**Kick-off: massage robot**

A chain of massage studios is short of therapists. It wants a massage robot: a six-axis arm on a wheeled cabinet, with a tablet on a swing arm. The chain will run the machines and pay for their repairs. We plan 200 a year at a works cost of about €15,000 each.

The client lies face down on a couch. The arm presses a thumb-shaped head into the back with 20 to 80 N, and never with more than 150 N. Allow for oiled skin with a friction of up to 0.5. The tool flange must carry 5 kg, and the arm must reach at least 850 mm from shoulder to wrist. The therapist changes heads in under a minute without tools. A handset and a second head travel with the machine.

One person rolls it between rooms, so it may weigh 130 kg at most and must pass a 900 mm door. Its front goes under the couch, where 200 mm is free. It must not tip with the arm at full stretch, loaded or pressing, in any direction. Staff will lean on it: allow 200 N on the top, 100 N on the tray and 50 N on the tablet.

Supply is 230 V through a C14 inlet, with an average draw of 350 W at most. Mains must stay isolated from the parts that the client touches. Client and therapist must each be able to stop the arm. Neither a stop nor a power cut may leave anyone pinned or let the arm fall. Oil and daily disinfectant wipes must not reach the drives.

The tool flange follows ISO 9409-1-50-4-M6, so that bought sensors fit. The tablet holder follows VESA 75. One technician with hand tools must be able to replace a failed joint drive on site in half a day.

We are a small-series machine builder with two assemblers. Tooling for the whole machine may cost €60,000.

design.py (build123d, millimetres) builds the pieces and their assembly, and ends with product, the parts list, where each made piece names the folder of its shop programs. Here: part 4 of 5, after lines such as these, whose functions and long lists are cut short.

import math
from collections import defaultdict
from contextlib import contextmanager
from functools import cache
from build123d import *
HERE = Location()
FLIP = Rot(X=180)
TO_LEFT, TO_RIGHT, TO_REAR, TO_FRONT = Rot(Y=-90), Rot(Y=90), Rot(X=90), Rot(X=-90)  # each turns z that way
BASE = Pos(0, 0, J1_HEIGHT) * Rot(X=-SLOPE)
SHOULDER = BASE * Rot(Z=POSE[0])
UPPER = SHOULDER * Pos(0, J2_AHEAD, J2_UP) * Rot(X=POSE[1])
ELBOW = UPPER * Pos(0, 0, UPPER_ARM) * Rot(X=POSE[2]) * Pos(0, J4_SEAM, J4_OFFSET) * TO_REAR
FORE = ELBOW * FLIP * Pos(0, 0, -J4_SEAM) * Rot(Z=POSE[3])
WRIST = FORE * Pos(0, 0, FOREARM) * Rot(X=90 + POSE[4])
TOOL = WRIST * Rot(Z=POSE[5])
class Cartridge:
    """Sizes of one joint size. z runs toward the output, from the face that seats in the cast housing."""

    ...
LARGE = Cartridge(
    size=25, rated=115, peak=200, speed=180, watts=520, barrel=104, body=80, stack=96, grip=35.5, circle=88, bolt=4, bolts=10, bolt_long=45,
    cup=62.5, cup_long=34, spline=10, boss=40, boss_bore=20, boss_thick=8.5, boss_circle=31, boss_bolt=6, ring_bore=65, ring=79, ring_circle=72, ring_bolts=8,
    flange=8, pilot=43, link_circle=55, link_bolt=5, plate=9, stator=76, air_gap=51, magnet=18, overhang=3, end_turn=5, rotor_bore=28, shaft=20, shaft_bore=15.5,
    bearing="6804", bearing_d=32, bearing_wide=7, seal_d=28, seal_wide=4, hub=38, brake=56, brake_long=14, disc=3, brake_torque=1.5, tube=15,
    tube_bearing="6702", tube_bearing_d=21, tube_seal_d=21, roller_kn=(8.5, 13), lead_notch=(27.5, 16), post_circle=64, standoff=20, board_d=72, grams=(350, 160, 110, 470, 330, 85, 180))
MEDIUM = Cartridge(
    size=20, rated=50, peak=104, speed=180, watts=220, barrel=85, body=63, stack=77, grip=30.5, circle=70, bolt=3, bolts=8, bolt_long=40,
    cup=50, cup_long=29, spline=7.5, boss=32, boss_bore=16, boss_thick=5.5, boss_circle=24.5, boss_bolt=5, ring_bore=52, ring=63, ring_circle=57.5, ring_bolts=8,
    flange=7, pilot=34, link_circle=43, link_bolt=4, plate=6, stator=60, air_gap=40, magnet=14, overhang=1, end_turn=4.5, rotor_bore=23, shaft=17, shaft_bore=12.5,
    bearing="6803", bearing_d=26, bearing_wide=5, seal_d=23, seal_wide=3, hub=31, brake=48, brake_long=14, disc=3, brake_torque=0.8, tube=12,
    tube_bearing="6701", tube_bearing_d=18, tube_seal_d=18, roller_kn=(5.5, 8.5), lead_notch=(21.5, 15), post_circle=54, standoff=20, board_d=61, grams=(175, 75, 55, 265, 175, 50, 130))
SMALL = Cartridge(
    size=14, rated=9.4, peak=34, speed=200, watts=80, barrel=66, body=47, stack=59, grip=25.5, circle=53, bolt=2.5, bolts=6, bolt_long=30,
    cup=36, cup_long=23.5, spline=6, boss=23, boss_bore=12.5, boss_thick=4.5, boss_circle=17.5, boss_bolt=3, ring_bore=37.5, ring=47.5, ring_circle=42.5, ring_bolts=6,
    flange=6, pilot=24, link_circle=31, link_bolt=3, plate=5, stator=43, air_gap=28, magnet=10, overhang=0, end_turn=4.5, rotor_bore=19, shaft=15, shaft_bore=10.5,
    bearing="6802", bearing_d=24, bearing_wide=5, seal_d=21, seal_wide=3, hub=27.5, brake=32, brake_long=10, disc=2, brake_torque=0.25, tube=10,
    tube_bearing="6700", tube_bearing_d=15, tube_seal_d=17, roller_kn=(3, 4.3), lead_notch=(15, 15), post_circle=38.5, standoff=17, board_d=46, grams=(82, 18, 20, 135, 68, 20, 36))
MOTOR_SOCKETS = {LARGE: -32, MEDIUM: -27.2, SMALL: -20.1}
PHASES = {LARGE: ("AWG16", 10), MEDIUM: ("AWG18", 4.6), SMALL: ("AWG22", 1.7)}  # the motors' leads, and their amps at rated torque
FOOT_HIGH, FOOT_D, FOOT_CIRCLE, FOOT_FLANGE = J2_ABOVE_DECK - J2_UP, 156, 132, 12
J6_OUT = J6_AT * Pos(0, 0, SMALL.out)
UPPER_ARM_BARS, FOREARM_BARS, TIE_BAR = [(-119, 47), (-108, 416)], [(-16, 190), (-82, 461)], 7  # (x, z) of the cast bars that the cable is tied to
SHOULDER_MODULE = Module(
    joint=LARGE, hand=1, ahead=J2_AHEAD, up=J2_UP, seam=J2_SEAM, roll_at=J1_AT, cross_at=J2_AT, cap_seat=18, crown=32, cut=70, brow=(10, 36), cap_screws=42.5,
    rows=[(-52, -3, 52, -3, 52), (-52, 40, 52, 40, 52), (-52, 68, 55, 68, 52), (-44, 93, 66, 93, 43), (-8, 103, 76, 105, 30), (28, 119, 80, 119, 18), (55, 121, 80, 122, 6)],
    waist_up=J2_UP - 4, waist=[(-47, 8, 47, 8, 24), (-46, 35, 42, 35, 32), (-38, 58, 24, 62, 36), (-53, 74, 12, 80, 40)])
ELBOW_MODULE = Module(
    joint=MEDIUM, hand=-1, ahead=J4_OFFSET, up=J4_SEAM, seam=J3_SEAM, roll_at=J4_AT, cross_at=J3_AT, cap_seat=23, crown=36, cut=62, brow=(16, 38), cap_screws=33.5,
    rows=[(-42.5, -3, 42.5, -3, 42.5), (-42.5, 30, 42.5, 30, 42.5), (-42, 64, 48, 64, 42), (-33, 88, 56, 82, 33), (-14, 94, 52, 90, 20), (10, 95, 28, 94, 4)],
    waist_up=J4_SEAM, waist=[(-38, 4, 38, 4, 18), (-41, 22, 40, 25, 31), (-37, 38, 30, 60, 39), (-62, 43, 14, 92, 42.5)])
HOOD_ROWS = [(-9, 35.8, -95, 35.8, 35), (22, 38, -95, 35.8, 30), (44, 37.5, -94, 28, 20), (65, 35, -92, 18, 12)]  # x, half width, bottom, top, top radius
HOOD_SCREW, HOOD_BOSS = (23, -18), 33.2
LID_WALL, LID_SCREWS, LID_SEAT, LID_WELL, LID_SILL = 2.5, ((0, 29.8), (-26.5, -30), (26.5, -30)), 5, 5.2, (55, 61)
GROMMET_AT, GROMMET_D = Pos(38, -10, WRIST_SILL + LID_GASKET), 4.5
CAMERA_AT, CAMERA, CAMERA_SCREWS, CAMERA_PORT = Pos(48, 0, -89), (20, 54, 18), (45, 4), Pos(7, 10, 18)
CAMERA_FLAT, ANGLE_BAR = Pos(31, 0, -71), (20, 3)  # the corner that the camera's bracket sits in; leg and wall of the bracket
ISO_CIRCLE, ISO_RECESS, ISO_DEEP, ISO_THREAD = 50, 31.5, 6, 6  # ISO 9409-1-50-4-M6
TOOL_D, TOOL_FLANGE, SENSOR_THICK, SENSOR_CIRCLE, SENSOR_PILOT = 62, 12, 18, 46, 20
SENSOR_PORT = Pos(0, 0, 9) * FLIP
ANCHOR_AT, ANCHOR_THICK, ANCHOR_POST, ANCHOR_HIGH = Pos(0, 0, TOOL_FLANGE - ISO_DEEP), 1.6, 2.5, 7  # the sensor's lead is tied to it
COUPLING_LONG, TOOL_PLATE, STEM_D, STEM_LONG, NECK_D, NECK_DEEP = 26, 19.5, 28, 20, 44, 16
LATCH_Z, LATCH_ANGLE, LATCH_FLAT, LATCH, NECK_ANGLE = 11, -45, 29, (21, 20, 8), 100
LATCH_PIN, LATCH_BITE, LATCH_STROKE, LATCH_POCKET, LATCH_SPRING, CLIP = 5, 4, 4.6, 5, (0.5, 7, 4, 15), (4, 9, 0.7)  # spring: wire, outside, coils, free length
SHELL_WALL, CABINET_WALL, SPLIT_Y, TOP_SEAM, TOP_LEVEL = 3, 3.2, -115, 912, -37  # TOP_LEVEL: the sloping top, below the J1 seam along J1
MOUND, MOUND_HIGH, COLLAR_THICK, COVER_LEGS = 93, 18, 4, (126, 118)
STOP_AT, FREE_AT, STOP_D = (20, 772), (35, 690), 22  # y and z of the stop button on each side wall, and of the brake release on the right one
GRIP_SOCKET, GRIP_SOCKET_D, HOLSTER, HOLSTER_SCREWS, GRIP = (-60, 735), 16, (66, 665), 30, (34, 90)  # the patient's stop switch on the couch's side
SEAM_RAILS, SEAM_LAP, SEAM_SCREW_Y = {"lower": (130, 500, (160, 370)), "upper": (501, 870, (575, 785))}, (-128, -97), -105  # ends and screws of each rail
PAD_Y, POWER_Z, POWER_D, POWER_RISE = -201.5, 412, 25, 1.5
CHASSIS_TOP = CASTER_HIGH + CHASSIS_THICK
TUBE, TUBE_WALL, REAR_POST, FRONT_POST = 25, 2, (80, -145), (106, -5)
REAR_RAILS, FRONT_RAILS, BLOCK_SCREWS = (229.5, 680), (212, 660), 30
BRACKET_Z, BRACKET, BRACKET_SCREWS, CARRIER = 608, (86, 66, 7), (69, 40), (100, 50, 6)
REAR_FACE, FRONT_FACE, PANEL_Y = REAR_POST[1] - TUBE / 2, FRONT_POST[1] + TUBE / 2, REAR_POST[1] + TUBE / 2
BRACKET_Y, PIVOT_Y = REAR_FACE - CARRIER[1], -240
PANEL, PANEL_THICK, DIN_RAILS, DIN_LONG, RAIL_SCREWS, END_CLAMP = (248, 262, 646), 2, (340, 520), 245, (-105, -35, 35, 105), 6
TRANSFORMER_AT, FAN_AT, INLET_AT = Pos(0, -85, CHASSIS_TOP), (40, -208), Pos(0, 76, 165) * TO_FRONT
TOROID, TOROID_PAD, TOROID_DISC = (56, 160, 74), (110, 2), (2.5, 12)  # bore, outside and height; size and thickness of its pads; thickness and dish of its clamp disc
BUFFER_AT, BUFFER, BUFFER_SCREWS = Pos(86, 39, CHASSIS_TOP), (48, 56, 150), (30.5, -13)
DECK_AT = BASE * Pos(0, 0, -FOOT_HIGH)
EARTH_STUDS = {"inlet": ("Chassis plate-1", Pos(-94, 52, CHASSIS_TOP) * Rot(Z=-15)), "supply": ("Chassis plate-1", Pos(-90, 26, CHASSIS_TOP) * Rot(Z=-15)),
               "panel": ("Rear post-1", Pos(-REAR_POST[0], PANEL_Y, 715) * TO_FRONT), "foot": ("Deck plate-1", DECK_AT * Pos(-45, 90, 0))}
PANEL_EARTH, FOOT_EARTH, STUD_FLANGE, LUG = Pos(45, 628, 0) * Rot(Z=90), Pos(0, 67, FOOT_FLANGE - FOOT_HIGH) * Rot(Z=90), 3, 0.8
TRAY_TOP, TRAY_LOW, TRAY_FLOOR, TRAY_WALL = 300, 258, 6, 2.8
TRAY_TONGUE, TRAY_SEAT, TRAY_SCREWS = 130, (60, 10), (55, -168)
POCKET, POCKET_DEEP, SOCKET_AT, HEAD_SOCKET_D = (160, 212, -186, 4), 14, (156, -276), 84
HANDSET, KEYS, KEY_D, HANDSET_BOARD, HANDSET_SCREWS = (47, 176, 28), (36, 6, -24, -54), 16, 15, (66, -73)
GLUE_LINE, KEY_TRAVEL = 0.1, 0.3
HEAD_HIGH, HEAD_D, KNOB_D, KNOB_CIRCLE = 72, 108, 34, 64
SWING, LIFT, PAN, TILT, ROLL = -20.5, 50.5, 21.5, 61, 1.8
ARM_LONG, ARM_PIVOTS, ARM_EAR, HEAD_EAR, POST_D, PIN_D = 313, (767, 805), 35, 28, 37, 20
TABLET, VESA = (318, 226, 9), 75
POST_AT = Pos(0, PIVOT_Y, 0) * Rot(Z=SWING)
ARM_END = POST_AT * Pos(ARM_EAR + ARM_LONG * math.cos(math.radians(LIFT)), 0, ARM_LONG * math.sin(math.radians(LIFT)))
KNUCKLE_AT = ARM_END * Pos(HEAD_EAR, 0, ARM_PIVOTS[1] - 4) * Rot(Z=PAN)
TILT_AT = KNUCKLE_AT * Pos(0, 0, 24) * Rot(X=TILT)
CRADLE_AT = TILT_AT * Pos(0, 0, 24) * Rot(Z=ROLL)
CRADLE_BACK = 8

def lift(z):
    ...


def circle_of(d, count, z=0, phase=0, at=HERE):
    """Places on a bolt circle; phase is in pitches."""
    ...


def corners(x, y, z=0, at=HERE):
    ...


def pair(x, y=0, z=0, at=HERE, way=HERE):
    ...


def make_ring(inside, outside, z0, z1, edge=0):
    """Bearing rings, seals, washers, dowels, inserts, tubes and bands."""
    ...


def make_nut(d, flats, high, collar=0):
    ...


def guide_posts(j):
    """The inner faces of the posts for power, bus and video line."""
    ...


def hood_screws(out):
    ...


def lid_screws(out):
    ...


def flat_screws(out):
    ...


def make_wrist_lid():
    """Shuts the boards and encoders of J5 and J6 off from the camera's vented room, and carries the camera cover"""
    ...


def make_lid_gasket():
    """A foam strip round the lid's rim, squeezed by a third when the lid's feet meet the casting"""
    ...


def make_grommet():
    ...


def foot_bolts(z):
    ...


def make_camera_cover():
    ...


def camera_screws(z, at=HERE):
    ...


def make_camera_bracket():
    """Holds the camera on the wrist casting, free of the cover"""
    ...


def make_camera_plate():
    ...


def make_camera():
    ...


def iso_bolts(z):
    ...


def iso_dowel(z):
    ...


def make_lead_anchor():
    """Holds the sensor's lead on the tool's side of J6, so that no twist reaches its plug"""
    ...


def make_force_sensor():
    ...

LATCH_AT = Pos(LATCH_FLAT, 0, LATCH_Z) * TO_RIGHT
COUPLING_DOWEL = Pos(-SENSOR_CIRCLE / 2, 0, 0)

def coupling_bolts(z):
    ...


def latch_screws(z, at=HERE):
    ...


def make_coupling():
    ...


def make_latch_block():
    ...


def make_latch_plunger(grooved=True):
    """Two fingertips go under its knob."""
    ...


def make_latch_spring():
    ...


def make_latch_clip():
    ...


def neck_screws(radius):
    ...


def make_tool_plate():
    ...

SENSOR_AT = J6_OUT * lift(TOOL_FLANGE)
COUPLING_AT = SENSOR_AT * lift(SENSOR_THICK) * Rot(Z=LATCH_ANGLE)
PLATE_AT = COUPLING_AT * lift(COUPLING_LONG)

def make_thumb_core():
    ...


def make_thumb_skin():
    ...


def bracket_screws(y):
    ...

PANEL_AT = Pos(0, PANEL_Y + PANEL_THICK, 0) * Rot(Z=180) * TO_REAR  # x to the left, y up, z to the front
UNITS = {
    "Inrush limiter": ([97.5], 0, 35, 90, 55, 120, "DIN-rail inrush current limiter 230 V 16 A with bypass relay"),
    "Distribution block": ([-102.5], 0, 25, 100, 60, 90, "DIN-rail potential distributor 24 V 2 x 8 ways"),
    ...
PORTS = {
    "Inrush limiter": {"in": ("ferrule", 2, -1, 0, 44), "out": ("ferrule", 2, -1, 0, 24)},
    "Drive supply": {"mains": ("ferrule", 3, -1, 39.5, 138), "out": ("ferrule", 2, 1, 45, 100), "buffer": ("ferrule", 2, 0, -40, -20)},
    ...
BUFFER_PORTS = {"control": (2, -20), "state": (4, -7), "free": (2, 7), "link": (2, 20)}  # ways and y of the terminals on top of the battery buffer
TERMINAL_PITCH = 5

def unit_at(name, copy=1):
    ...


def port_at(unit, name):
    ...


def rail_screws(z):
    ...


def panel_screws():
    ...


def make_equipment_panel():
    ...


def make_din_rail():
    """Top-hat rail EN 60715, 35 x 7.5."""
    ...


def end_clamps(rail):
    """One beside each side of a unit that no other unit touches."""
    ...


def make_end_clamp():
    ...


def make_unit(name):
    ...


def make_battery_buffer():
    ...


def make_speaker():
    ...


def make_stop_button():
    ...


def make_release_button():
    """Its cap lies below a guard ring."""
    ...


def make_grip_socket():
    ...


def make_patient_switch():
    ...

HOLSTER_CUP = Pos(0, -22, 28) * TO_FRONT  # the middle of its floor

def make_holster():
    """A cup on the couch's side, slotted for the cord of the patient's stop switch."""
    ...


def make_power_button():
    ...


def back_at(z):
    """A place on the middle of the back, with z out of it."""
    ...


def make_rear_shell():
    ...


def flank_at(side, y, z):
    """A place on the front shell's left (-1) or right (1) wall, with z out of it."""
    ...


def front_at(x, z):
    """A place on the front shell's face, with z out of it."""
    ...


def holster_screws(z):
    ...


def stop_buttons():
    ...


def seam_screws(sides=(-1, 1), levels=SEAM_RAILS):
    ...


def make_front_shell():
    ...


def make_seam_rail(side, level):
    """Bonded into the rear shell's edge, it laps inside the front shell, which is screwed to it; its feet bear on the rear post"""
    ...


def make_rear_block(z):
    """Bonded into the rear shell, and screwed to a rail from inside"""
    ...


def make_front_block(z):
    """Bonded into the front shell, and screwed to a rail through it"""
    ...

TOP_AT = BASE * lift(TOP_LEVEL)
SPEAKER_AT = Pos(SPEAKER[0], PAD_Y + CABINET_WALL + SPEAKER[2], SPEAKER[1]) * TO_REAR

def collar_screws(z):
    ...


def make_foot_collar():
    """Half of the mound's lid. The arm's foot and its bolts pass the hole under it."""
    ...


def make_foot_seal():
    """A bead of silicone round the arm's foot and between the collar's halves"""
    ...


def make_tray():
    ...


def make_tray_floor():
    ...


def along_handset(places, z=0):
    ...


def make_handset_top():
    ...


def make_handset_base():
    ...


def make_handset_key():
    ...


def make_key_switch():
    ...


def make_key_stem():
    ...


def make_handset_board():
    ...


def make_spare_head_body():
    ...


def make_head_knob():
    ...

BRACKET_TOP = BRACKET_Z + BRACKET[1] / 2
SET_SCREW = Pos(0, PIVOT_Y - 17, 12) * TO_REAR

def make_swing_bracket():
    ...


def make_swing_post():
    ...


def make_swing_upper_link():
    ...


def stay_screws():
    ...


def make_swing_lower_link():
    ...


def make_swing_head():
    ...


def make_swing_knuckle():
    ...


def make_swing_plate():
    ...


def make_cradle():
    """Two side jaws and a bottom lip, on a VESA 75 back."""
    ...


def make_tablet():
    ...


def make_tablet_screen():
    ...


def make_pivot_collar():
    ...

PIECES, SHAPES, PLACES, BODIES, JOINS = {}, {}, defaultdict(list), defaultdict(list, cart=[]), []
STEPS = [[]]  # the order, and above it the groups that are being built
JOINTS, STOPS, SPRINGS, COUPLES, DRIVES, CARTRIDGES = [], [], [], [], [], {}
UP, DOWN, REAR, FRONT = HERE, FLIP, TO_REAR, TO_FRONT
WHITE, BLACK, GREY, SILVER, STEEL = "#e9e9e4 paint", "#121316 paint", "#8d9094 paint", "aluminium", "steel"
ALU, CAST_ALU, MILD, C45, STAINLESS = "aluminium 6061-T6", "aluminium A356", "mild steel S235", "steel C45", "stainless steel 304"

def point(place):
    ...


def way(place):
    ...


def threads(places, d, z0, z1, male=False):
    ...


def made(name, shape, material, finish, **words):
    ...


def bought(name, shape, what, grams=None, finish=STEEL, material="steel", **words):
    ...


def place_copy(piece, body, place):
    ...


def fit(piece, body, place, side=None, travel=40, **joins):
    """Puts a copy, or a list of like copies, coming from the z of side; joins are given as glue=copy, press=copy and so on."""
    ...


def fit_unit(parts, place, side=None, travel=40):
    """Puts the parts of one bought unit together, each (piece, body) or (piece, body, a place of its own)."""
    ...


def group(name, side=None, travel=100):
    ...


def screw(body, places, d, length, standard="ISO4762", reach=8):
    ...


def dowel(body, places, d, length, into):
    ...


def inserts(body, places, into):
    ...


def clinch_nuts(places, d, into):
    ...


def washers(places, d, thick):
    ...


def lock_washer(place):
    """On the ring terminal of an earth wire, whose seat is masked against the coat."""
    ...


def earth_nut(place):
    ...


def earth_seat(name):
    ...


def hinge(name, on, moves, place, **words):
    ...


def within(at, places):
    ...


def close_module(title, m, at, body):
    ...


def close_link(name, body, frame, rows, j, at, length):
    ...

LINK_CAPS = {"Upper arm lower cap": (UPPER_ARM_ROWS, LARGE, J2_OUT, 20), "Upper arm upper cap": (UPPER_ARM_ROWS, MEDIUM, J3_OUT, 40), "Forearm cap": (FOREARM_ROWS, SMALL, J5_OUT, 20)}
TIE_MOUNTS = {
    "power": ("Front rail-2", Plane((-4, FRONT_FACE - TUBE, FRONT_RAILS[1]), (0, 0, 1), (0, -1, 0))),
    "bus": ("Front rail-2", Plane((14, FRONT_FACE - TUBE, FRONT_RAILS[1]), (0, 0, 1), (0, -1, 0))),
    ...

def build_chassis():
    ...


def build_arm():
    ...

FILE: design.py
def mount_arm():
    """The arm is built on the bench, and goes on and off as a unit by the four bolts under the collar."""
    with group("arm", BASE, 140):
        build_arm()
    screw("cart", within(DECK_AT, foot_bolts(FOOT_FLANGE)), 8, 25, reach=120)
    screw("cart", [lock_washer(BASE * FOOT_EARTH)], 5, 10, "ISO7380")
    earth_nut(earth_seat("foot"))
    made("Foot collar", make_foot_collar(), "PA12", WHITE)
    for at in (TOP_AT, TOP_AT * Rot(Z=180)):
        fit("Foot collar", "cart", at, at * TO_FRONT, 70)
        screw("cart", within(at, collar_screws(COLLAR_THICK - 0.22)), 4, 16, "ISO10642")
    seal = bought("Foot seal", make_foot_seal(), "bead of neutral silicone sealant", 1, "black rubber", "rubber")
    fit(seal, "cart", TOP_AT, glue=["Foot collar-1", "Foot collar-2"])
    STEPS[-1][-1]["in_place"] = "poured"


def build_tool():
    sensor, coupling, plate = (TOOL * at for at in (SENSOR_AT, COUPLING_AT, PLATE_AT))
    dowel("tool", within(sensor, iso_dowel(-6)), 6, 10, "Tool flange-1")
    fit(made("Lead anchor", make_lead_anchor(), "PA12", "white plastic"), "tool", TOOL * J6_OUT * ANCHOR_AT, sensor, glue="Tool flange-1")
    what, holes = "six-axis force sensor 500 N 30 N m, CAN with 120 ohm terminator, 12 to 60 V", threads(circle_of(SENSOR_CIRCLE, 4, SENSOR_THICK), 4, 0, -8)
    fit(bought("Force sensor", make_force_sensor(), what, 260, "stainless steel", "stainless steel 304", threads=holes), "tool", sensor, sensor)
    screw("tool", within(sensor, iso_bolts(8)), ISO_THREAD, 16)
    body = fit(made("Coupling", make_coupling(), ALU, SILVER), "tool", coupling, coupling)
    screw("tool", within(coupling, coupling_bolts(COUPLING_LONG - 12)), 4, 20)
    dowel("tool", [plate * COUPLING_DOWEL * lift(-7)], 4, 12, body)
    with group("thumb", plate, 30):
        core = fit(made("Thumb core", make_thumb_core(), "PA12", "#e9e9e4 plastic"), "tool", TOOL)
        fit(made("Thumb skin", make_thumb_skin(), "silicone", "#e6e2cf plastic"), "tool", TOOL, overmould=core)
        STEPS[-1][-1]["in_place"] = "poured"
        fit(made("Tool plate", make_tool_plate(), ALU, SILVER), "tool", plate, TOOL)
        screw("tool", within(plate, neck_screws(NECK_D / 2 + 4)), 4, 10)
    latch = coupling * LATCH_AT
    with group("latch", latch, 30):
        block = fit(made("Latch block", make_latch_block(), ALU, SILVER), "tool", latch)
        pin = fit(made("Latch plunger", make_latch_plunger(), "stainless steel 303", "stainless steel"), "latch", latch, latch)
        spring = fit(made("Latch spring", make_latch_spring(), "spring steel", STEEL), "tool", latch * lift(-LATCH_STROKE), latch * FLIP)
        clip = fit(bought("Latch clip", make_latch_clip(), f"DIN6799 {CLIP[0]}"), "latch", latch * lift(-LATCH_STROKE - CLIP[2]), latch * TO_LEFT, 15, snap=pin)
    screw("tool", latch_screws(LATCH[2] - 3, latch), 2.5, 10)
    JOINTS.append({"name": "latch", "type": "slide", "on": "tool", "moves": "latch", "at": point(latch), "axis": way(latch), "range": [0, LATCH_STROKE]})
    STOPS.extend([{"joint": "latch", "at": 0, "between": [pin, block]}, {"joint": "latch", "at": LATCH_STROKE, "between": [clip, block]}])
    SPRINGS.append({"copy": spring, "from": ["latch", point(latch * lift(-LATCH_STROKE))], "to": ["tool", point(latch * lift(LATCH_POCKET))]})


def close_arm():
    close_module("Shoulder", SHOULDER_MODULE, SHOULDER, "shoulder")
    close_module("Elbow", ELBOW_MODULE, ELBOW, "elbow")
    for (name, sizes), (body, frame) in zip(LINK_CAPS.items(), (("upper arm", UPPER), ("upper arm", UPPER), ("forearm", FORE))):
        close_link(name, body, frame, *sizes)
    with group("wrist lid", WRIST * TO_RIGHT, 40):
        lid = fit(made("Wrist lid", make_wrist_lid(), "PA12", "white plastic"), "wrist", WRIST)
        strip = bought("Lid gasket", make_lid_gasket(), "self-adhesive closed-cell nitrile foam strip 3 x 1.5", 0.2, "black rubber", "foam")
        fit(strip, "wrist", WRIST, WRIST * Rot(Y=-135), 15, glue=lid)
        for place in within(WRIST, hood_screws(HOOD_BOSS)):
            fit(bought("Insert M2.5", make_ring(2.5, 3.5, -4, 0), "INSERT M2.5x4"), "wrist", place, place, 15, press=lid)
        grommet = bought("Grommet", make_grommet(), "slit rubber grommet for a hole of 4.5", 0.1, "black rubber", "rubber NBR")
        fit(grommet, "wrist", WRIST * GROMMET_AT, WRIST * FLIP, 10, snap=lid)
    screw("wrist", within(WRIST, lid_screws(LID_SEAT)), 2.5, 10, reach=30)
    with group("camera", WRIST * TO_RIGHT, 60):
        fit(made("Camera bracket", make_camera_bracket(), ALU, SILVER), "wrist", WRIST)
        what = "stereo depth camera module, GMSL2 with power over its coax, 12 V 2.5 W"
        fit(bought("Depth camera", make_camera(), what, 45, "black plastic", "aluminium", threads=threads(camera_screws(0), 3, 0, -7)), "wrist", WRIST * CAMERA_AT, WRIST * FLIP)
        screw("wrist", camera_screws(ANGLE_BAR[1], WRIST * CAMERA_AT), 3, 8)
    screw("wrist", within(WRIST, flat_screws(ANGLE_BAR[1])), 3, 8)
    cover = fit(made("Camera cover", make_camera_cover(), "PA12", WHITE), "wrist", WRIST, WRIST * TO_RIGHT, 80)
    screw("wrist", within(WRIST, hood_screws(34.7)), 2.5, 6)
    end = WRIST * Location(Plane.YZ.offset(HOOD_ROWS[-1][0]))
    fit(made("Camera end plate", make_camera_plate(), "acrylic", "black plastic"), "wrist", end, end, glue=cover)


def build_controls():
    with group("panel"):
        panel = fit(made("Equipment panel", make_equipment_panel(), "galvanised steel DX51D", "zinc steel"), "cart", PANEL_AT)
        clinch_nuts([PANEL_AT * p * FLIP for p in rail_screws(-PANEL_THICK)], 4, panel)
        stud = bought("Panel stud", make_ring(0, 5, 0, 12), "STUD M5x12")
        fit(stud, "cart", PANEL_AT * PANEL_EARTH * lift(-PANEL_THICK), REAR, 20, press=panel)
        bought("DIN rail", make_din_rail(), f"top-hat rail EN 60715 35 x 7.5, {DIN_LONG} long", 82, "zinc steel")
        rails = fit("DIN rail", "cart", [PANEL_AT * Pos(0, z, 0) for z in DIN_RAILS], FRONT)
        screw("cart", within(PANEL_AT, rail_screws(1)), 4, 6, "ISO7380")
    STEPS[-1][-1]["path"] = [[0, 50, 0], [0, 0, 45], [380, 0, 0]]  # it comes in from the side, over the tray
    screw("cart", within(PANEL_AT, panel_screws()), 5, 10, "ISO7380", 200)
    for name, (places, rail, wide, *_, grams, what) in UNITS.items():
        metal = grams > 500
        bought(name, make_unit(name), what, grams, SILVER if metal else "dark grey plastic", "aluminium" if metal else "PA6 V0")
        for k, x in enumerate(places, 1):
            fit(name, "cart", unit_at(name, k), snap=rails[rail])
            behind_post = abs(x) + wide / 2 > FRONT_POST[0] - TUBE / 2
            STEPS[-1][-1]["path"] = [[0, 12, 0], [math.copysign(40, x), 0, 0]] * behind_post + [[0, 200, 0]]
    bought("End clamp", make_end_clamp(), "snap-on end clamp for top-hat rail", 5, "light grey plastic", "PA6 V0")  # its steel claws bite the rail
    for k, rail in enumerate(rails):
        right, *between, left = end_clamps(k)
        fit("End clamp", "cart", between, FRONT, 200, snap=rail)
        for place, side in ((left, -1), (right, 1)):
            fit("End clamp", "cart", place, snap=rail)
            STEPS[-1][-1]["path"] = [[0, 50, 0], [150 * side, 0, 0]]
    what = "DC battery buffer 48 V 10 A, lithium 35 Wh, with charger, mains-fail contact, shut-off input, an outlet fused at 4 A and a standing one at 1 A"
    fit(bought("Battery buffer", make_battery_buffer(), what, 620, "dark grey plastic", "PA6 V0"), "cart", BUFFER_AT, UP)
    screw("cart", pair(*BUFFER_SCREWS, 2, BUFFER_AT), 5, 10, "ISO7380")
    for place in (*map(earth_seat, ("inlet", "supply", "panel")), PANEL_AT * PANEL_EARTH):
        earth_nut(place)


def close_back():
    with group("rear shell", REAR, 200):
        shell = fit(made("Rear shell", make_rear_shell(), "ABS V0", WHITE), "cart", HERE)
        for level, z in zip(("lower", "upper"), REAR_RAILS):
            block = fit(made(f"Rear {level} block", make_rear_block(z), "PA12", "white plastic"), "cart", HERE, FRONT, 180, glue=shell)
            inserts("cart", pair(BLOCK_SCREWS, REAR_FACE, z, way=TO_FRONT), block)
        for hand, side in (("Left", -1), ("Right", 1)):
            for level in SEAM_RAILS:
                rail = fit(made(f"{hand} {level} seam rail", make_seam_rail(side, level), "PA12", "white plastic"), "cart", HERE, FRONT, 60, glue=shell)
                for place in seam_screws([side], [level]):
                    inserts("cart", [place * lift(-CABINET_WALL - 0.1)], rail)
        at, what = back_at(POWER_Z) * lift(POWER_RISE), "stainless push button 25 mm, momentary, 24 V"
        fit(bought("Power button", make_power_button(), what, 35, "chrome", "stainless steel 304", threads=threads([HERE], POWER_D, 0, -14, True)), "cart", at, at)
        nut = bought("Power button nut", make_nut(POWER_D, 28, 3), "panel nut M25 x 1", 5, threads=threads([HERE], POWER_D, 0, 3))
        fit(nut, "cart", at * lift(-CABINET_WALL - 3), at * FLIP)
        fit(bought("Speaker", make_speaker(), "boxed speaker 70 x 30 with adhesive gasket, 8 ohm 3 W", 30, "black plastic", "ABS"), "cart", SPEAKER_AT, FRONT, glue=shell)
    screw("cart", [p for z in REAR_RAILS for p in pair(BLOCK_SCREWS, REAR_FACE + TUBE_WALL, z, way=TO_FRONT)], 4, 10, reach=35)
    with group("tray", REAR, 340):
        floor = fit(made("Tray floor", make_tray_floor(), ALU, WHITE), "cart", lift(TRAY_LOW))
        fit(made("Tray", make_tray(), "ABS", WHITE), "cart", lift(GLUE_LINE), UP, glue=floor)  # a bead of elastic adhesive inside the rim lets the ABS grow on the metal
    screw("cart", pair(*TRAY_SCREWS, TRAY_LOW), 5, 16)

def close_front():
    """Once the shell is on, silicone is run into the seams round the top cover and its roll, under the edge of the foot's collar, and between the shells down to the seam rails"""
    with group("front shell", FRONT, 420):
        shell = fit(made("Front shell", make_front_shell(), "ABS V0", WHITE), "cart", HERE)
        for level, z in zip(("lower", "upper"), FRONT_RAILS):
            fit(made(f"Front {level} block", make_front_block(z), "PA12", "white plastic"), "cart", HERE, REAR, 260, glue=shell)
        stop = "emergency stop button 22 mm with 40 mm head, two NC contacts"
        bought("Emergency stop button", make_stop_button(), stop, 40, "red plastic", "PA6", threads=threads([HERE], STOP_D, 0, -12, True))
        bought("Stop button nut", make_nut(STOP_D, 27, 4), "panel nut M22 x 1", 5, threads=threads([HERE], STOP_D, 0, 4))
        release = "guarded push button 22 mm, momentary, two NO contacts"
        bought("Brake release button", make_release_button(), release, 30, "yellow plastic", "PA6", threads=threads([HERE], STOP_D, 0, -12, True))
        for piece, at in zip(["Emergency stop button"] * 2 + ["Brake release button"], (*stop_buttons(), flank_at(1, *FREE_AT))):
            fit(piece, "cart", at * lift(0.02), at, 50)
            fit("Stop button nut", "cart", at * lift(-CABINET_WALL - 4.2), at * FLIP)
        at, thread = front_at(*GRIP_SOCKET), threads([HERE], GRIP_SOCKET_D, 0, -12, True)
        fit(bought("Patient socket", make_grip_socket(), "M12 panel socket, 4 ways", 18, "chrome", "brass", threads=thread), "cart", at * lift(0.02), at)
        nut = bought("Patient socket nut", make_nut(GRIP_SOCKET_D, 19, 3), "panel nut M16 x 1", 3, threads=threads([HERE], GRIP_SOCKET_D, 0, 3))
        fit(nut, "cart", at * lift(-CABINET_WALL - 3.1), at * FLIP)
        with group("holster", front_at(*HOLSTER), 20):
            holster = fit(made("Holster", make_holster(), "PA12", "#e9e9e4 plastic"), "cart", front_at(*HOLSTER) * lift(0.02))
            inserts("cart", [place * FLIP for place in holster_screws(0.02)], holster)
        screw("cart", [place * FLIP for place in holster_screws(-CABINET_WALL - 0.03)], 4, 10, "ISO7380")
    screw("cart", seam_screws(), 4, 10, "ISO7380")
    screw("cart", [p for z in FRONT_RAILS for p in pair(BLOCK_SCREWS, FRONT_FACE + 5, z, way=TO_FRONT)], 5, 10, "ISO7380")
    cup, what = front_at(*HOLSTER) * HOLSTER_CUP, "hand-held latching stop switch with cord, two NC contacts"
    fit(bought("Patient stop switch", make_patient_switch(), what, 70, "red plastic", "PA6"), "cart", cup, cup, 70, rests=holster)


def build_swing_arm():
    bracket = fit(made("Swing bracket", make_swing_bracket(), ALU, WHITE), "cart", lift(BRACKET_Z), REAR)
    screw("cart", washers(within(lift(BRACKET_Z), bracket_screws(BRACKET_Y - BRACKET[2])), 6, 1.6), 6, 16, "ISO7380")
    fit(made("Pivot collar", make_pivot_collar(), "acetal (POM)", "black plastic"), "swing post", POST_AT * lift(BRACKET_TOP), UP)
    unit, rise = "gas-spring monitor arm with friction pivots, VESA 75, 1 to 4 kg", Rot(Y=-LIFT)
    low, high = (POST_AT * Pos(ARM_EAR, 0, z) for z in ARM_PIVOTS)
    parts = [("Swing post", make_swing_post(), POST_AT, 380, WHITE), ("Swing upper link", make_swing_upper_link(), high * rise, 620, WHITE),
             ("Swing lower link", make_swing_lower_link(), low * rise, 210, BLACK), ("Swing head", make_swing_head(), ARM_END, 120, WHITE),
             ("Swing knuckle", make_swing_knuckle(), KNUCKLE_AT, 60, WHITE), ("Swing plate", make_swing_plate(), TILT_AT, 150, WHITE)]
    post, upper, _, head, knuckle, plate = copies = [place_copy(bought(name, shape, unit, grams, finish, "aluminium"), name.lower(), at) for name, shape, at, grams, finish in parts]
    STEPS[-1].append({"put": copies, "path": [[0, 0, 85], [0, -200, 0]]})
    PIECES["Swing lower link"]["threads"] = threads(stay_screws(), 5, 0, -10)
    screw("swing lower link", within(low * rise, stay_screws()), 5, 8, "ISO7380")
    screw("cart", [lift(BRACKET_Z) * SET_SCREW * lift(0.97)], 8, 8, "ISO4026")
    hinge("tablet swing", "cart", "swing post", POST_AT * lift(BRACKET_Z), range=[-130, 15], holds_by=["Set screw M8x8-1", post])
    hinge("tablet lift", "swing post", "swing upper link", high * TO_REAR, range=[-40, 0], holds_by=[post, upper])
    hinge("tablet stay", "swing post", "swing lower link", low * TO_REAR)
    hinge("tablet level", "swing upper link", "swing head", ARM_END * lift(ARM_PIVOTS[1]) * TO_REAR)
    hinge("tablet pan", "swing head", "swing knuckle", KNUCKLE_AT, range=[-15, 90], holds_by=[head, knuckle])
    hinge("tablet tilt", "swing knuckle", "swing plate", TILT_AT * TO_RIGHT, range=[-25, 15], holds_by=[knuckle, plate])
    with group("cradle", CRADLE_AT, 40):
        cradle = fit(made("Cradle", make_cradle(), "PA12", "#e9e9e4 plastic"), "swing plate", CRADLE_AT)
        inserts("swing plate", [p * FLIP for p in corners(VESA, VESA, 0, CRADLE_AT)], cradle)
    screw("swing plate", [p * FLIP for p in corners(VESA, VESA, -3, CRADLE_AT)], 4, 10)
    tablet = "wireless touch tablet 13.5 inch with its own battery"
    parts = [bought("Tablet", make_tablet(), tablet, 720, "#17181c plastic", "aluminium"), bought("Tablet screen", make_tablet_screen(), tablet, 130, "#9db0e6 plastic", "glass")]
    case, screen = fit_unit([(part, "swing plate") for part in parts], CRADLE_AT * lift(CRADLE_BACK), CRADLE_AT * TO_FRONT, 150)
    JOINS.extend([[case, cradle, "rests"], [screen, case, "glue"]])  # the tablet slides in between the jaws, and stands on the lip


def fill_tray():
    at = Pos(-(POCKET[0] + POCKET[1]) / 2, (POCKET[2] + POCKET[3]) / 2 - 2, TRAY_TOP + GLUE_LINE - POCKET_DEEP + 0.2)
    with group("handset", UP, 40):
        fit(made("Handset top", make_handset_top(), "PA12", WHITE), "cart", at)
        with group("key board", DOWN, 40):
            board, switch = fit(made("Handset board", make_handset_board(), "FR4", "green plastic"), "cart", at * lift(HANDSET_BOARD)), "tactile switch 6 x 6, 12 V 50 mA"
            bought("Key switch", make_key_switch(), switch, 0.3, "black plastic", "PA6")
            bought("Key stem", make_key_stem(), switch, 0.1, "black plastic", "PA6")
            made("Handset key", make_handset_key(), "PA12", "#d9d9d2 plastic")
            for k, key in enumerate(within(at, along_handset(KEYS)), 1):
                case, stem = fit_unit([("Key switch", "cart"), ("Key stem", f"key {k}")], key * lift(HANDSET_BOARD + Cartridge.board_thick), UP)
                fit("Handset key", f"key {k}", key * lift(HANDSET[2] - 3), UP, glue=stem)
                JOINS.append([case, board, "solder"])
                JOINTS.append({"name": f"key {k}", "type": "slide", "on": "cart", "moves": f"key {k}", "at": point(key * lift(HANDSET[2])), "axis": [0, 0, -1], "range": [0, KEY_TRAVEL]})
        fit(made("Handset base", make_handset_base(), "PA12", WHITE), "cart", at, DOWN, rests="Tray-1")
        screw("cart", [at * p * FLIP for p in along_handset(HANDSET_SCREWS, 11)], 2.9, 13, "TAPPING")
    at = Pos(-SOCKET_AT[0], SOCKET_AT[1], TRAY_TOP + GLUE_LINE - TOOL_PLATE - 24) * Rot(Z=28)
    with group("spare head", UP, 80):
        body = fit(made("Spare head body", make_spare_head_body(), "ABS", WHITE), "cart", at, rests="Tray-1")
        fit(made("Head knob", make_head_knob(), "stainless steel 303", "chrome"), "cart", circle_of(KNOB_CIRCLE, 5, TOOL_PLATE + HEAD_HIGH, 0, at), UP, glue=body)
        fit("Tool plate", "cart", at * Rot(Z=-NECK_ANGLE), DOWN)
        screw("cart", within(at * Rot(Z=-NECK_ANGLE), neck_screws(NECK_D / 2 + 4)), 4, 10)


def copies(piece):
    return [place * SHAPES[piece] for place in PLACES[piece]]


# ---------------------------------------------------------------- wiring
HARNESSES = []
# Free lengths of each harness, from end to hold to end
CUTS = {
    "J1 motor": [13], "J1 brake": [33], "J2 motor": [13], "J2 brake": [33], "J4 motor": [11], "J4 brake": [30], "J3 motor": [11], "J3 brake": [30], "J6 motor": [8],
    "J6 brake": [23], "J5 motor": [8], "J5 brake": [23], "J1 power": [65, 345, 40], "J2 power": [120], "J3 power": [39, 190, 390, 172, 42], "J4 power": [100],
    "J5 power": [42, 210, 295, 141, 42], "J1 bus": [70, 345, 23, 95, 108, 108, 175, 220], "J2 bus": [160], "J3 bus": [23, 190, 390, 170, 23], "J4 bus": [130],
    "J5 bus": [24, 206, 295, 141, 30], "J6 power": [95], "J6 bus": [80], "Sensor lead": [29, 106, 75], "Video line": [65, 400, 135, 795, 115, 840, 60, 55],
    "Mains cord": [1385], "Mains lead": [64, 185], "Primary": [150], "Earth lead": [115], "Panel bond": [95], "Foot bond": [53], "Secondary": [80, 104, 65],
    "Drive supply out": [90], "Contactor bridge": [69], "Drive link": [135], "Control supply out": [65],
    "Buffer link": [125], "Control supply in": [70], "Buffer state": [115, 180], "Force trip": [70], "Patient stop": [295, 135], "Patient cord": [1100],
    "Router supply": [105], "Computer supply": [115], "Arm controller supply": [190], "Safety relay supply": [275], "Contactor coil 1": [115], "Contactor coil 2": [60],
    "Stop state": [70], "Arm network": [95], "Router network": [110], "Fan 1": [110, 205], "Fan 2": [100, 190], "Stop button 1": [210, 140], "Stop button 2": [220, 205],
    "Power button": [140, 155, 150], "Speaker": [155, 150]}
BUS, FREE = [("CANH", "yellow"), ("CANL", "green")], [("FREE_PLUS", "orange"), ("FREE_MINUS", "blue")]
MAINS_CORD = [(-9, 200, 150), (-35, 345, 132), (-70, 420, 80), (-130, 490, 5), (-200, 552, 3.2), (-250, 588, 3.2), (-334, 571, 3.2), (-417, 478, 3.2), (-493, 374, 3.2), (-697, 345, 3.2)]
PATIENT_CORD = [(64, 112, 480), (52, 110, 290), (0, 115, 235), (-52, 125, 290), (-64, 165, 560), (-64, 182, 690)]
# Over a drive board, the way of the power, the bus and the video line to their ties on the wire guide
LOOPS = {LARGE: ([(-12, 14, 7), (-14, 5, 11), (-7, 1, 12)], [(13, 3, 8), (7, 1, 11)], [(0, 6, 11)]),
         MEDIUM: ([(-14, 13, 7), (-15, 5, 11), (-7, 1, 13)], [(11, 3, 8), (6, 1, 11)], [(0, 4, 11)]),
         SMALL: ([(-2, 14, 23), (-2, 8, 25), (-2, 1, 18)], [(8, 11, 14), (5, 5, 17), (3, 1, 13)], [(0, 3, 12)])}


def led(frame, points):
    return [point(frame * Pos(*p)) for p in points]


def end(copy, by, place, **words):
    return {"on": copy, "by": by, "at": point(place), "out": way(place), "row": way(place * TO_RIGHT), **words}


def plug(joint, ref, **words):
    return {"board": CARTRIDGES[joint]["board"], "ref": ref, **words}


def port(unit, name, copy=1):
    kind, ways, *_ = PORTS[unit][name]
    place, on = unit_at(unit, copy) * port_at(unit, name), f"{unit}-{copy}"
    return end(on, kind, place, pitch=TERMINAL_PITCH) if kind == "ferrule" else end(on, kind if kind in ("RJ45", "XT30", "SMA") else f"{kind} {ways}", place)


def buffer_port(name):
    return end("Battery buffer-1", "ferrule", BUFFER_AT * Pos(0, BUFFER_PORTS[name][1], BUFFER[2]), pitch=TERMINAL_PITCH)


def lug(copy, seat):
    return end(copy, "ring M5", seat * TO_RIGHT * Rot(Z=180))


def earth_lug(name):
    return lug(f"Earth stud-{list(EARTH_STUDS).index(name) + 1}", earth_seat(name))


def tie(copy, place, **words):
    return {"tie": copy, "at": point(place), "along": way(place), **words}


def mounted(name, bundle):
    return tie(f"Tie mount-{list(TIE_MOUNTS).index(name) + 1}", Location(TIE_MOUNTS[name][1]) * lift(4.1 + bundle / 2) * TO_RIGHT)


def rail_tie(x, side):
    """Over (1) or under (-1) the upper front rail."""
    return tie("Front rail-2", Pos(x, FRONT_POST[1], FRONT_RAILS[1] + side * (TUBE / 2 + 2.6)) * TO_LEFT)


def post_tie(z, x, bundle):
    """On the front of the right front post."""
    return tie("Front post-2", Pos(FRONT_POST[0] + x, FRONT_FACE + 0.1 + bundle / 2, z))


def bar_ties(copy, frame, bars, y, bundle):
    """The cable lies aslant on the outer side of a link's two cast bars."""
    return [tie(copy, frame * Pos(x - (TIE_BAR + bundle) / 2, y, z) * Rot(X=math.copysign(60, y * side))) for (x, z), side in zip(bars, (-1, 1))]


def supply(plus, size, amps):
    return [("GND", f"{size} black", amps), (plus, f"{size} red", amps)]


def signals(nets, size):
    return [(net, f"{size} {colour}", 0.1) for net, colour in nets]


def harness(name, after, ends, holds, runs, cover=None, **lines):
    lengths = iter(CUTS[name])
    cut = [[item for node in run[:-1] for item in ([node, next(lengths)] if isinstance(node, str) else [node])] + run[-1:] for run in runs]
    HARNESSES.append({"name": name, "after": after, "ends": ends, "holds": holds, "runs": [{"via": run, "cover": cover} if cover else run for run in cut], **lines})


def connect(name, after, a, b, wires=(), via=(), cover=None, cable=None, pins=None):
    """A harness of one run, pin to like pin unless pins gives those of a; via holds its points and ties."""
    holds = {f"tie {k}": node for k, node in enumerate(via) if isinstance(node, dict)}
    run = ["a", *[f"tie {k}" if isinstance(node, dict) else node for k, node in enumerate(via)], "b"]
    starts = pins or range(1, len(wires) + 1)
    lines = {"cables": [{**cable, "from": "a", "to": "b"}]} if cable else {"wires": [[net, f"a.{starts[k]}", f"b.{k + 1}", *rest] for k, (net, *rest) in enumerate(wires)]}
    harness(name, after, {"a": a, "b": b}, holds, [run], cover, **lines)


def to_guide(joint, line, side, bundle, **words):
    """From a plug of the power (0), bus (1) or video (2) line to its tie; side is 1 for the sockets that lead in, -1 for those that lead on."""
    j, at, guide = (CARTRIDGES[joint][key] for key in ("j", "at", "guide"))
    board = at * lift(j.board) * FLIP
    return [*led(board, [(x, side * y, z) for x, y, z in LOOPS[j][line]]), tie(guide, board * guide_posts(j)[line] * Pos(-0.1 - bundle / 2, 0, j.guide_high - 2.6), **words)]


def down_tube(joint, line, side, bundle, **words):
    """On from that tie through the joint."""
    j, at = CARTRIDGES[joint]["j"], CARTRIDGES[joint]["at"]
    lane = (FLIP * guide_posts(j)[line]).position * 0.5
    return to_guide(joint, line, side, bundle, **words) + led(at, [(lane.X, lane.Y, z) for z in (j.rear, j.magnet_front, j.spline_front, j.out + j.plate)])


def up_upper_arm(y, bundle):
    ties = bar_ties("Upper arm-1", UPPER, UPPER_ARM_BARS, 3 * y, bundle)
    return [*led(UPPER, [(-118, y / 2, 6), (-125, y / 2, 28)]), ties[0], *led(UPPER, [(-116, 4.5 * y, 110), (-112, 4.5 * y, 370)]), ties[1], *led(UPPER, [(-115, y / 2, 434), (-106, y / 2, 452)])]


def up_forearm(y, bundle):
    ties = bar_ties("Forearm-1", FORE, FOREARM_BARS, 2 * y, bundle)
    return [*led(FORE, [(-18, y / 3, 165)]), ties[0], *led(FORE, [(-33, 3 * y, 235), (-64, 2 * y, 335), (-83, 3 * y, 425)]), ties[1], *led(FORE, [(-87, y / 3, 476), (-78, y / 3, 488)])]


def up_foot(kind, y, bundle, **words):
    return [mounted(kind, bundle) | words, *led(BASE, [(y, 22, -145), (y, 0, -70)])]


def wire_motors():
    for name, (j, at, stator, brake, *_) in ((name, parts.values()) for name, parts in CARTRIDGES.items()):
        size, amps = PHASES[j]
        leads = end(stator, "lead", at * Pos(max(-j.lead_radius, MOTOR_SOCKETS[j]), 0, j.magnet_back - j.end_turn) * FLIP * Rot(Z=90))
        phases = [(phase, f"{size} PTFE flex {colour}", amps) for phase, colour in zip("UVW", ("red", "white", "black"))]
        connect(f"{name} motor", f"@{name} board", leads, plug(name, "J5"), phases)
        leads = end(brake, "lead", at * Rot(Z=45) * Pos(j.brake / 2, 0, j.rear - 7) * TO_RIGHT)
        connect(f"{name} brake", f"@{name} board", leads, plug(name, "J6"), [("+48V_BRAKE", "AWG28 PTFE red", 0.2), ("BRAKE", "AWG28 PTFE blue", 0.2)],
                led(at * Rot(Z=70), [(j.brake / 2 + 4, 0, j.rear - 4)]))


def wire_first_bus(way_in, socket):
    """The pair from the brake release joins the bus here; the button switches both poles of the battery's standing outlet."""
    rail, *between, guide = way_in[:-2]
    button = end("Brake release button-1", "JST XH 4", flank_at(1, *FREE_AT) * lift(-38) * FLIP, keyed="label")
    ends = {"controller": port("Arm controller", "bus"), "board": socket, "button": button, "battery": buffer_port("free")}
    holds = {"rail": rail, "guide": guide, "high": post_tie(560, 5, 2.5), "middle": post_tie(455, 5, 2.5), "low": post_tie(350, 5, 2.5)}
    runs = [["controller", "rail"], ["rail", *between, "guide", *way_in[-2:], "board"], ["battery", "low", "middle", "high"],
            ["high", [104, 14, 585], [60, -6, 612], [20, -23, 630], "rail"], ["high", [108, 30, 590], [85, 66, 600], [68, 55, 650], [80, 38, 686], "button"]]
    wires = [[net, f"controller.{k}", f"board.{k}", *rest] for k, (net, *rest) in enumerate(signals(BUS, "AWG28 PTFE flex"), 1)]
    wires += [[net, f"button.{2 * k}", f"board.{k + 2}", *rest] for k, (net, *rest) in enumerate(signals(FREE, "AWG28 PTFE flex"), 1)]
    wires += [["BATTERY+", "battery.2", "button.1", "AWG22 PTFE red", 0.2], ["BATTERY-", "battery.1", "button.3", "AWG22 PTFE black", 0.2]]
    harness("J1 bus", "Computer-1", ends, holds, runs, "twisted", wires=wires)


def wire_arm():
    """The amps are what the controller lets each line carry without end, just under its fuse; the boards are laid for the peaks of a few seconds."""
    threaded = {"fitted_in_place": True}
    shoulder = ([(-17, 12, 76), (-12, 35, 82), (5, 55, 88), (15, 65, 91), (18, 80, 95)], [(-9, 0, 82), (-5, 30, 80), (5, 52, 81), (15, 63.5, 82), (19, 80, 86), (22, 108, 90)],
                [(6, 25, 84), (8, 50, 78), (15, 64, 75), (22, 85, 74)])
    elbow = ([(13, -62, 71), (10, -46, 69), (-8, -30, 70), (-15, -12, 67)], [(18, -83, 68), (14, -60, 63), (8, -42, 63), (-3, -26, 68), (-9, 0, 71)],
             [(19, -68, 54), (9, -44, 56), (3, -28, 67), (4, -12, 74)])
    for line, (kind, into, onward) in enumerate((("power", "J1", "J3"), ("bus", "J2", "J4"))):
        def link(a, b, laid, gauge, amps, via, **words):
            """A line that goes on thinner takes the fused third pin of its socket."""
            start, fused = plug(a, onward, **words) if a in CARTRIDGES else port("Arm controller", kind), a in ("J2", "J4") and not line
            wires = signals(BUS + FREE * (b in ("J2", "J3")), "AWG28 PTFE flex") if line else supply("+48V_FUSED>+48V" if fused else "+48V", f"{gauge} PTFE flex", amps)
            connect(f"{b} {kind}", laid, start, plug(b, into, keyed="label", **words), wires, via, "twisted" if line else None, pins=(1, 3) if fused else None)

        y, (thick, middle, thin) = (4, (2, 2, 1.6)) if line else (-5, (4, 3.4, 2.3))
        way_in = [*up_foot(kind, y, thick), *down_tube("J1", line, 1, thick)[::-1]]
        if line:
            wire_first_bus(way_in, plug("J1", into, keyed="label", **threaded))
        else:
            link("controller", "J1", "Computer-1", "AWG16", 14, way_in, **threaded)
        link("J1", "J2", "@J2 cartridge", "AWG16", 14, led(SHOULDER, shoulder[line]))
        link("J2", "J3", "@elbow module", "AWG18", 9.5, [*down_tube("J2", line, -1, middle), *up_upper_arm(y, middle), *down_tube("J3", line, 1, middle)[::-1]], **threaded)
        link("J3", "J4", "@J3 cartridge", "AWG18", 9.5, led(ELBOW, elbow[line]))
        link("J4", "J5", "Forearm-1", "AWG22", 5.5, [
            *down_tube("J4", line, -1, thin, after="@wrist module"), *up_forearm(y, thin), *down_tube("J5", line, 1, thin, after="@wrist module")[::-1]], after="@wrist module", **threaded)
    connect("J6 power", "@J5 cartridge", plug("J5", "J3"), plug("J6", "J1", keyed="label"), supply("+48V", "AWG22 PTFE flex", 3.7),
            led(WRIST, [(38, 16, 6), (34, 17, -12), (27, 4, -24), (18, -12, -22), (8, -17, -18)]))
    connect("J6 bus", "@J5 cartridge", plug("J5", "J4"), plug("J6", "J2"), signals(BUS, "AWG28 PTFE flex"),
            led(WRIST, [(30, 11, -4), (28, 4, -18), (18, -5, -29), (-2, -11, -27)]), "twisted", pins=(3, 4))
    # The sensor's four loose wires take J6's twist between two ties; beyond the second, a turn of slack lets the sensor be plugged in.
    sensor, anchor = TOOL * SENSOR_AT, TOOL * J6_OUT * ANCHOR_AT
    spare = [point(sensor * Rot(Z=180 + 70 * k) * Pos(9, 0, 3 - 0.5 * k)) for k in range(5)]
    connect("Sensor lead", "@J6 cartridge", plug("J6", "J4", **threaded), end("Force sensor-1", "JST GH 4", sensor * SENSOR_PORT),
            signals([("+48V_FUSED", "red"), ("GND", "black"), *BUS], "AWG28 PTFE flex"),
            [*down_tube("J6", 1, -1, 1.9)[1:-1], tie("Lead anchor-1", anchor * Pos(ANCHOR_POST - 1, 0, ANCHOR_HIGH - 2.6), after="Lead anchor-1"), *spare])
    # The camera's coax runs in one length through J1 to J5; its small plug passes the tubes, and it lies free in both links, whose whole length takes its twist.
    coax, late = {"kind": "torsion robot micro coax 50 ohm", "d": 0.8, "amps": 0.2}, {"after": "@wrist module"}
    in_upper_arm = [(-120, 0, 6), (-130, 0, 47), (-120, 0, 110), (-116, 0, 370), (-120, 0, 416), (-110, 0, 450)]
    spare_turns = [tuple((Rot(Z=-60 * k) * Pos(24, 0, 110 + 5 * k)).position) for k in range(10)]  # round J4's axis, for J4 and J5 at the ends of their ranges together
    in_forearm = [*spare_turns, (-28, 0, 190), (-64, 0, 335), (-88, 0, 440), (-89, 0, 470), (-79, 0, 487)]
    tube = lambda joint: down_tube(joint, 2, 1, coax["d"], **late)
    camera = end("Depth camera-1", "U.FL", WRIST * CAMERA_AT * CAMERA_PORT, exit=way(WRIST * TO_REAR), after="@camera")
    grommet = {"by": "Grommet-1", "at": point(WRIST * GROMMET_AT * lift(LID_WALL / 2)), "along": way(WRIST), "after": "@wrist lid"}
    connect("Video line", "Forearm-1", port("Computer", "video") | {"after": "Computer-1"}, camera, cable=coax, via=[
        *up_foot("video", 14, coax["d"], after="Computer-1"), *tube("J1")[::-1], *led(SHOULDER, shoulder[2]), *tube("J2"), *led(UPPER, in_upper_arm), *tube("J3")[::-1],
        *led(ELBOW, elbow[2]), *tube("J4"), *led(FORE, in_forearm), *tube("J5")[::-1], *led(WRIST, [(37, -5, -10)]), grommet, *led(WRIST, [(48, -16, -58), (55, -8, -65)])])


def wire_mains():
    live, earth = [("L", "1 mm2 brown", 4), ("N", "1 mm2 blue", 4)], "1.5 mm2 green-yellow"
    winding = lambda angle: end("Isolating transformer-1", "lead", TRANSFORMER_AT * Rot(Z=angle) * Pos(TOROID[1] / 2, 0, 40) * TO_RIGHT * Rot(Z=90))
    tabs = lambda x: end("Mains inlet-1", "spade 4.8", INLET_AT * Pos(x, 0, -30) * FLIP, pitch=10)
    connect("Mains cord", "@front shell", end("Mains inlet-1", "C13", INLET_AT * Pos(-9, 0, 4)), {"by": "open", "at": [-860, 255, 3.2], "out": [1, 0.4, 0]},
            via=led(HERE, MAINS_CORD), cable={"kind": "3x1.0 mains cable", "d": 6.3, "amps": 4})
    connect("Mains lead", "Computer-1", tabs(8), port("Inrush limiter", "in"), live, [[2, 14, 180], mounted("inlet", 5.4), [-22, -8, 240], [-75, -62, 245]], "sleeve")
    connect("Primary", "Computer-1", port("Inrush limiter", "out"), winding(180), [("L1", "1 mm2 brown", 4), ("N1", "1 mm2 blue", 4)], [[-100, -95, 190]])
    connect("Earth lead", "Mains inlet-1", tabs(-12), earth_lug("inlet"), [("PE", earth)], led(HERE, [(-13, 18, 155), (-24, 22, 134), (-50, 38, 124)]))
    connect("Panel bond", "Computer-1", earth_lug("panel"), lug("Panel stud-1", PANEL_AT * PANEL_EARTH), [("PE", earth)], [[-48, -124, 700]])
    connect("Foot bond", "@arm", earth_lug("foot"), lug("Foot-1", BASE * FOOT_EARTH), [("PE", earth)], led(DECK_AT, [(-20, 96, 7), (-6, 96, 12)]))
    ends = {"winding": winding(120), "earth": earth_lug("supply"), "drive": port("Drive supply", "mains")}
    runs = [["winding", [-54, 11, 172], "tie"], ["earth", [-60, 20, 132], [-62, 20, 175], "tie"], ["tie", "drive"]]
    wires = [["L2", "winding.1", "drive.1", "1 mm2 brown", 4], ["N2", "winding.2", "drive.2", "1 mm2 blue", 4], ["PE", "earth.1", "drive.3", earth]]
    harness("Secondary", "Computer-1", ends, {"tie": mounted("mains", 6)}, runs, wires=wires)

def wire_controls():
    def across(name, a, b, wires=(), via=(), **words):
        connect(name, "Computer-1", port(*a), port(*b), wires, led(PANEL_AT, via), **words)

    across("Drive supply out", ("Drive supply", "out"), ("Contactor", "lower", 1), supply("+48V_IN", "2.5 mm2", 14))
    across("Contactor bridge", ("Contactor", "upper", 1), ("Contactor", "upper", 2), supply("+48V_MID", "2.5 mm2", 14), [(79, 588, 75)])
    across("Drive link", ("Contactor", "lower", 2), ("Arm controller", "link"), supply("+48V_ON", "2.5 mm2", 14), [(56, 440, 70), (30, 415, 56), (7, 422, 47)])
    connect("Buffer link", "Computer-1", port("Drive supply", "buffer"), buffer_port("link"), supply("+48V_IN", "2.5 mm2", 10), [[35, 56, 322], [72, 59, 314]])
    connect("Control supply in", "Computer-1", buffer_port("control"), port("Control supply", "in"), supply("+48V_HELD", "0.75 mm2", 1.8), [[80, 8, 302]])
    watch = [("MAINS_A", "orange"), ("MAINS_B", "violet"), ("OFF_A", "white"), ("OFF_B", "grey")]
    connect("Buffer state", "Computer-1", buffer_port("state"), port("Arm controller", "buffer"), signals(watch, "AWG22"), [post_tie(380, -6, 4.8), [80, 22, 440], [25, 24, 465]], "sleeve")
    across("Control supply out", ("Control supply", "out"), ("Distribution block", "in"), supply("+24V", "0.75 mm2", 3), [(-85, 422, 30)])
    block = UNITS["Distribution block"][0][0]
    for k, (unit, amps) in enumerate((("Router", 0.2), ("Computer", 1.1), ("Arm controller", 0.8), ("Safety relay", 0.6))):
        x, z = UNITS[unit][0][0], PORTS[unit]["supply"][4]
        across(f"{unit} supply", ("Distribution block", unit), (unit, "supply"), supply("+24V", "0.5 mm2", amps),
               [(block, 392 - 9 * k, 74 + 9 * k), *([(block + 8, 416, 70 + 10 * k), (x - 9, 424, z)] if k else [])])
    coil = [("COIL+", "red"), ("COIL-", "black"), ("MIRROR_A", "white"), ("MIRROR_B", "grey")]
    for k, (x, crest, depth) in enumerate(((64, 606, 34), (46, 590, 50)), 1):
        across(f"Contactor coil {k}", ("Safety relay", f"coil {k}"), ("Contactor", "coil", k), signals([(f"K{k}_{net}", colour) for net, colour in coil], "0.5 mm2"), [(x, crest, depth)])
    state = [("STATE_A", "orange"), ("STATE_B", "violet"), ("RESET_A", "white"), ("RESET_B", "grey")]
    across("Stop state", ("Safety relay", "state"), ("Arm controller", "state"), signals(state, "0.5 mm2"), [(13, 495, 144)])
    channels = [("A1", "red"), ("A2", "orange"), ("B1", "blue"), ("B2", "violet")]
    named = lambda source: [(f"{source}_{net}", colour) for net, colour in channels]
    across("Force trip", ("Safety relay", "trip"), ("Arm controller", "trip"), signals(named("TRIP"), "0.5 mm2"), [(13, 520, 144)])
    socket, cores = front_at(*GRIP_SOCKET), [[net, str(k), str(k), colour, 0.1] for k, (net, colour) in enumerate(named("PATIENT"), 1)]
    connect("Patient stop", "Computer-1", end("Patient socket-1", "JST XH 4", socket * lift(-24) * FLIP, keyed="label"), port("Safety relay", "patient"),
            signals(named("PATIENT"), "AWG22"), [[-56, 52, 715], [-56, 62, 640], [-70, 60, 585], [-85, 25, 615], rail_tie(-62, -1), [-36, 14, 610], [-32, 18, 570]], "sleeve")
    connect("Patient cord", "Patient stop switch-1", end("Patient stop switch-1", "lead", front_at(*HOLSTER) * HOLSTER_CUP * lift(-14) * FLIP),
            end("Patient socket-1", "M12 4", socket * lift(11)), via=led(HERE, PATIENT_CORD), cable={"kind": "4x0.25 robot cable", "d": 4.8, "cores": cores})
    patch = {"kind": "Cat6 slim patch cable", "d": 3.6, "amps": 0.1}
    across("Arm network", ("Computer", "arm"), ("Arm controller", "network"), via=[(-32, 565, 164)], cable=patch)
    across("Router network", ("Computer", "router"), ("Router", "network"), via=[(-82, 638, 62), (-104, 605, 55)], cable=patch)
    for k, fan in enumerate(pair(*FAN_AT, CHASSIS_TOP), 1):
        leads = fan * Pos(-22, 30, 18) * TO_FRONT
        via = [point(leads * Pos(0, -20, 9)), mounted(f"fan {k}", 2.8), [30 + 22 * k, -85, 236], [-block, -67 + 10 * k, 280]]
        connect(f"Fan {k}", "Computer-1", end(f"Fan-{k}", "lead", leads), port("Distribution block", f"Fan {k}"), supply("+24V", "AWG24", 0.1), via)
    for k, (button, side) in enumerate(zip(stop_buttons(), (-1, 1)), 1):
        onward = [[-45, -18, 672], [-34, -42, 625]] if side < 0 else [[10, -4, 678], [-20, -18, 672], [-30, -28, 625]]
        connect(f"Stop button {k}", "Computer-1", end(f"Emergency stop button-{k}", "JST XH 4", button * lift(-38) * FLIP, keyed="label"), port("Safety relay", f"stop {k}"),
                signals(named(f"STOP{k}"), "AWG22"), [[82 * side, 36, 762], [84 * side, 76, 735], [90 * side, 42, 708], [88 * side, 12, 684], rail_tie(70 * side, 1), *onward], "sleeve")
    connect("Power button", "Computer-1", end("Power button-1", "lead", back_at(POWER_Z) * lift(POWER_RISE - 28) * FLIP), port("Computer", "button"),
            signals([("ON_A", "white"), ("ON_B", "grey")], "AWG24"),
            [[25, -200, 410], mounted("button low", 2.8), [98, -162, 540], mounted("button high", 2.8), [94, -134, 658], [74, -100, 636]])
    connect("Speaker", "Computer-1", end("Speaker-1", "lead", SPEAKER_AT * Pos(10, 0, 0) * FLIP), port("Computer", "speaker"), signals([("SOUND+", "red"), ("SOUND-", "black")], "AWG26"),
            [[50, -167, 770], [98, -168, 750], mounted("speaker", 1.9), [84, -124, 672], [54, -108, 632]])


# J1 to J6 and seconds: the thumb swings to the lower back, pushes up beside the spine, lifts, and pushes across the shoulder blade.
# It leans 15 degrees into each stroke, so that press and drag together pass near the wrist: 80 N at a friction of 0 to 0.5 ask at most 6.6 N m of J5.
MASSAGE = [(10, -16, -9, -18, 12, 0, 0.5), (58, 2, 5, -38, -3, 40, 0.9), (57, 4, 1, -39, 3, 40, 0.4), (40, -7, -9, -34, 10, 25, 0.9), (16, -11, -12, -23, 18, 0, 0.9),
           (-5, -28, -28, 16, 27, -40, 0.6), (-3, -26, -32, 17, 34, -40, 0.4), (2, -11, -14, 11, 33, -40, 0.8), (-4, -20, -18, 14, 26, -20, 0.4), (0, 0, 0, 0, 0, 0, 0.5)]

if __name__ == "__main__":
    for stage in (build_chassis, mount_arm, build_tool, close_back, build_controls, close_arm, close_front, build_swing_arm, fill_tray,
                  wire_motors, wire_arm, wire_mains, wire_controls):
        stage()
    assembly = Compound(children=[
        *copies("Chassis plate"),  # Chassis plate
        *copies("Rear post"),  # Rear post
        *copies("Front post"),  # Front post
        *copies("Rear rail"),  # Rear rail
        *copies("Tray seat"),  # Tray seat
        *copies("Front rail"),  # Front rail
        *copies("Bracket rail"),  # Bracket rail
        *copies("Bracket carrier"),  # Bracket carrier
        *copies("Deck plate"),  # Deck plate
        *copies("Earth stud"),  # Earth stud
        *copies("Rivet nut M5"),  # Rivet nut M5
        *copies("Tie mount"),  # Tie mount
        *copies("Ballast plate"),  # Ballast plate
        *copies("Washer M8"),  # Washer M8
        *copies("Cap screw M8x35"),  # Cap screw M8x35
        *copies("Caster stem"),  # Caster stem
        *copies("Caster fork"),  # Caster fork
        *copies("Caster wheel"),  # Caster wheel
        *copies("Transformer pad"),  # Transformer pad
        *copies("Isolating transformer"),  # Isolating transformer
        *copies("Transformer disc"),  # Transformer disc
        *copies("Cap screw M8x80"),  # Cap screw M8x80
        *copies("Fan"),  # Fan
        *copies("Cap screw M4x30"),  # Cap screw M4x30
        *copies("Plinth cover"),  # Plinth cover
        *copies("Button screw M5x10"),  # Button screw M5x10
        *copies("Inlet bracket"),  # Inlet bracket
        *copies("Clinch nut M3"),  # Clinch nut M3
        *copies("Mains inlet"),  # Mains inlet
        *copies("Button screw M3x6"),  # Button screw M3x6
        *copies("Dowel 6x16"),  # Dowel 6x16
        *copies("Top cover"),  # Top cover
        *copies("Top roll"),  # Top roll
        *copies("Cover leg"),  # Cover leg
        *copies("Insert M4"),  # Insert M4
        *copies("Cover pillar"),  # Cover pillar
        *copies("Speaker"),  # Speaker
        *copies("Cap screw M4x20"),  # Cap screw M4x20
        *copies("Foot"),  # Foot
        *copies("Shoulder housing"),  # Shoulder housing
        *copies("Motor housing 25"),  # Motor housing 25
        *copies("Bearing shield 25"),  # Bearing shield 25
        *copies("Rotor shaft 25"),  # Rotor shaft 25
        *copies("Output flange 25"),  # Output flange 25
        *copies("Cable tube 25"),  # Cable tube 25
        *copies("Brake hub 25"),  # Brake hub 25
        *copies("Drive board 25"),  # Drive board 25
        *copies("Wire guide 25"),  # Wire guide 25
        *copies("Stator 25"),  # Stator 25
        *copies("Rotor 25"),  # Rotor 25
        *copies("Wave generator 25"),  # Wave generator 25
        *copies("Flexspline 25"),  # Flexspline 25
        *copies("Circular spline 25"),  # Circular spline 25
        *copies("Output bearing outer 25"),  # Output bearing outer 25
        *copies("Output bearing inner 25"),  # Output bearing inner 25
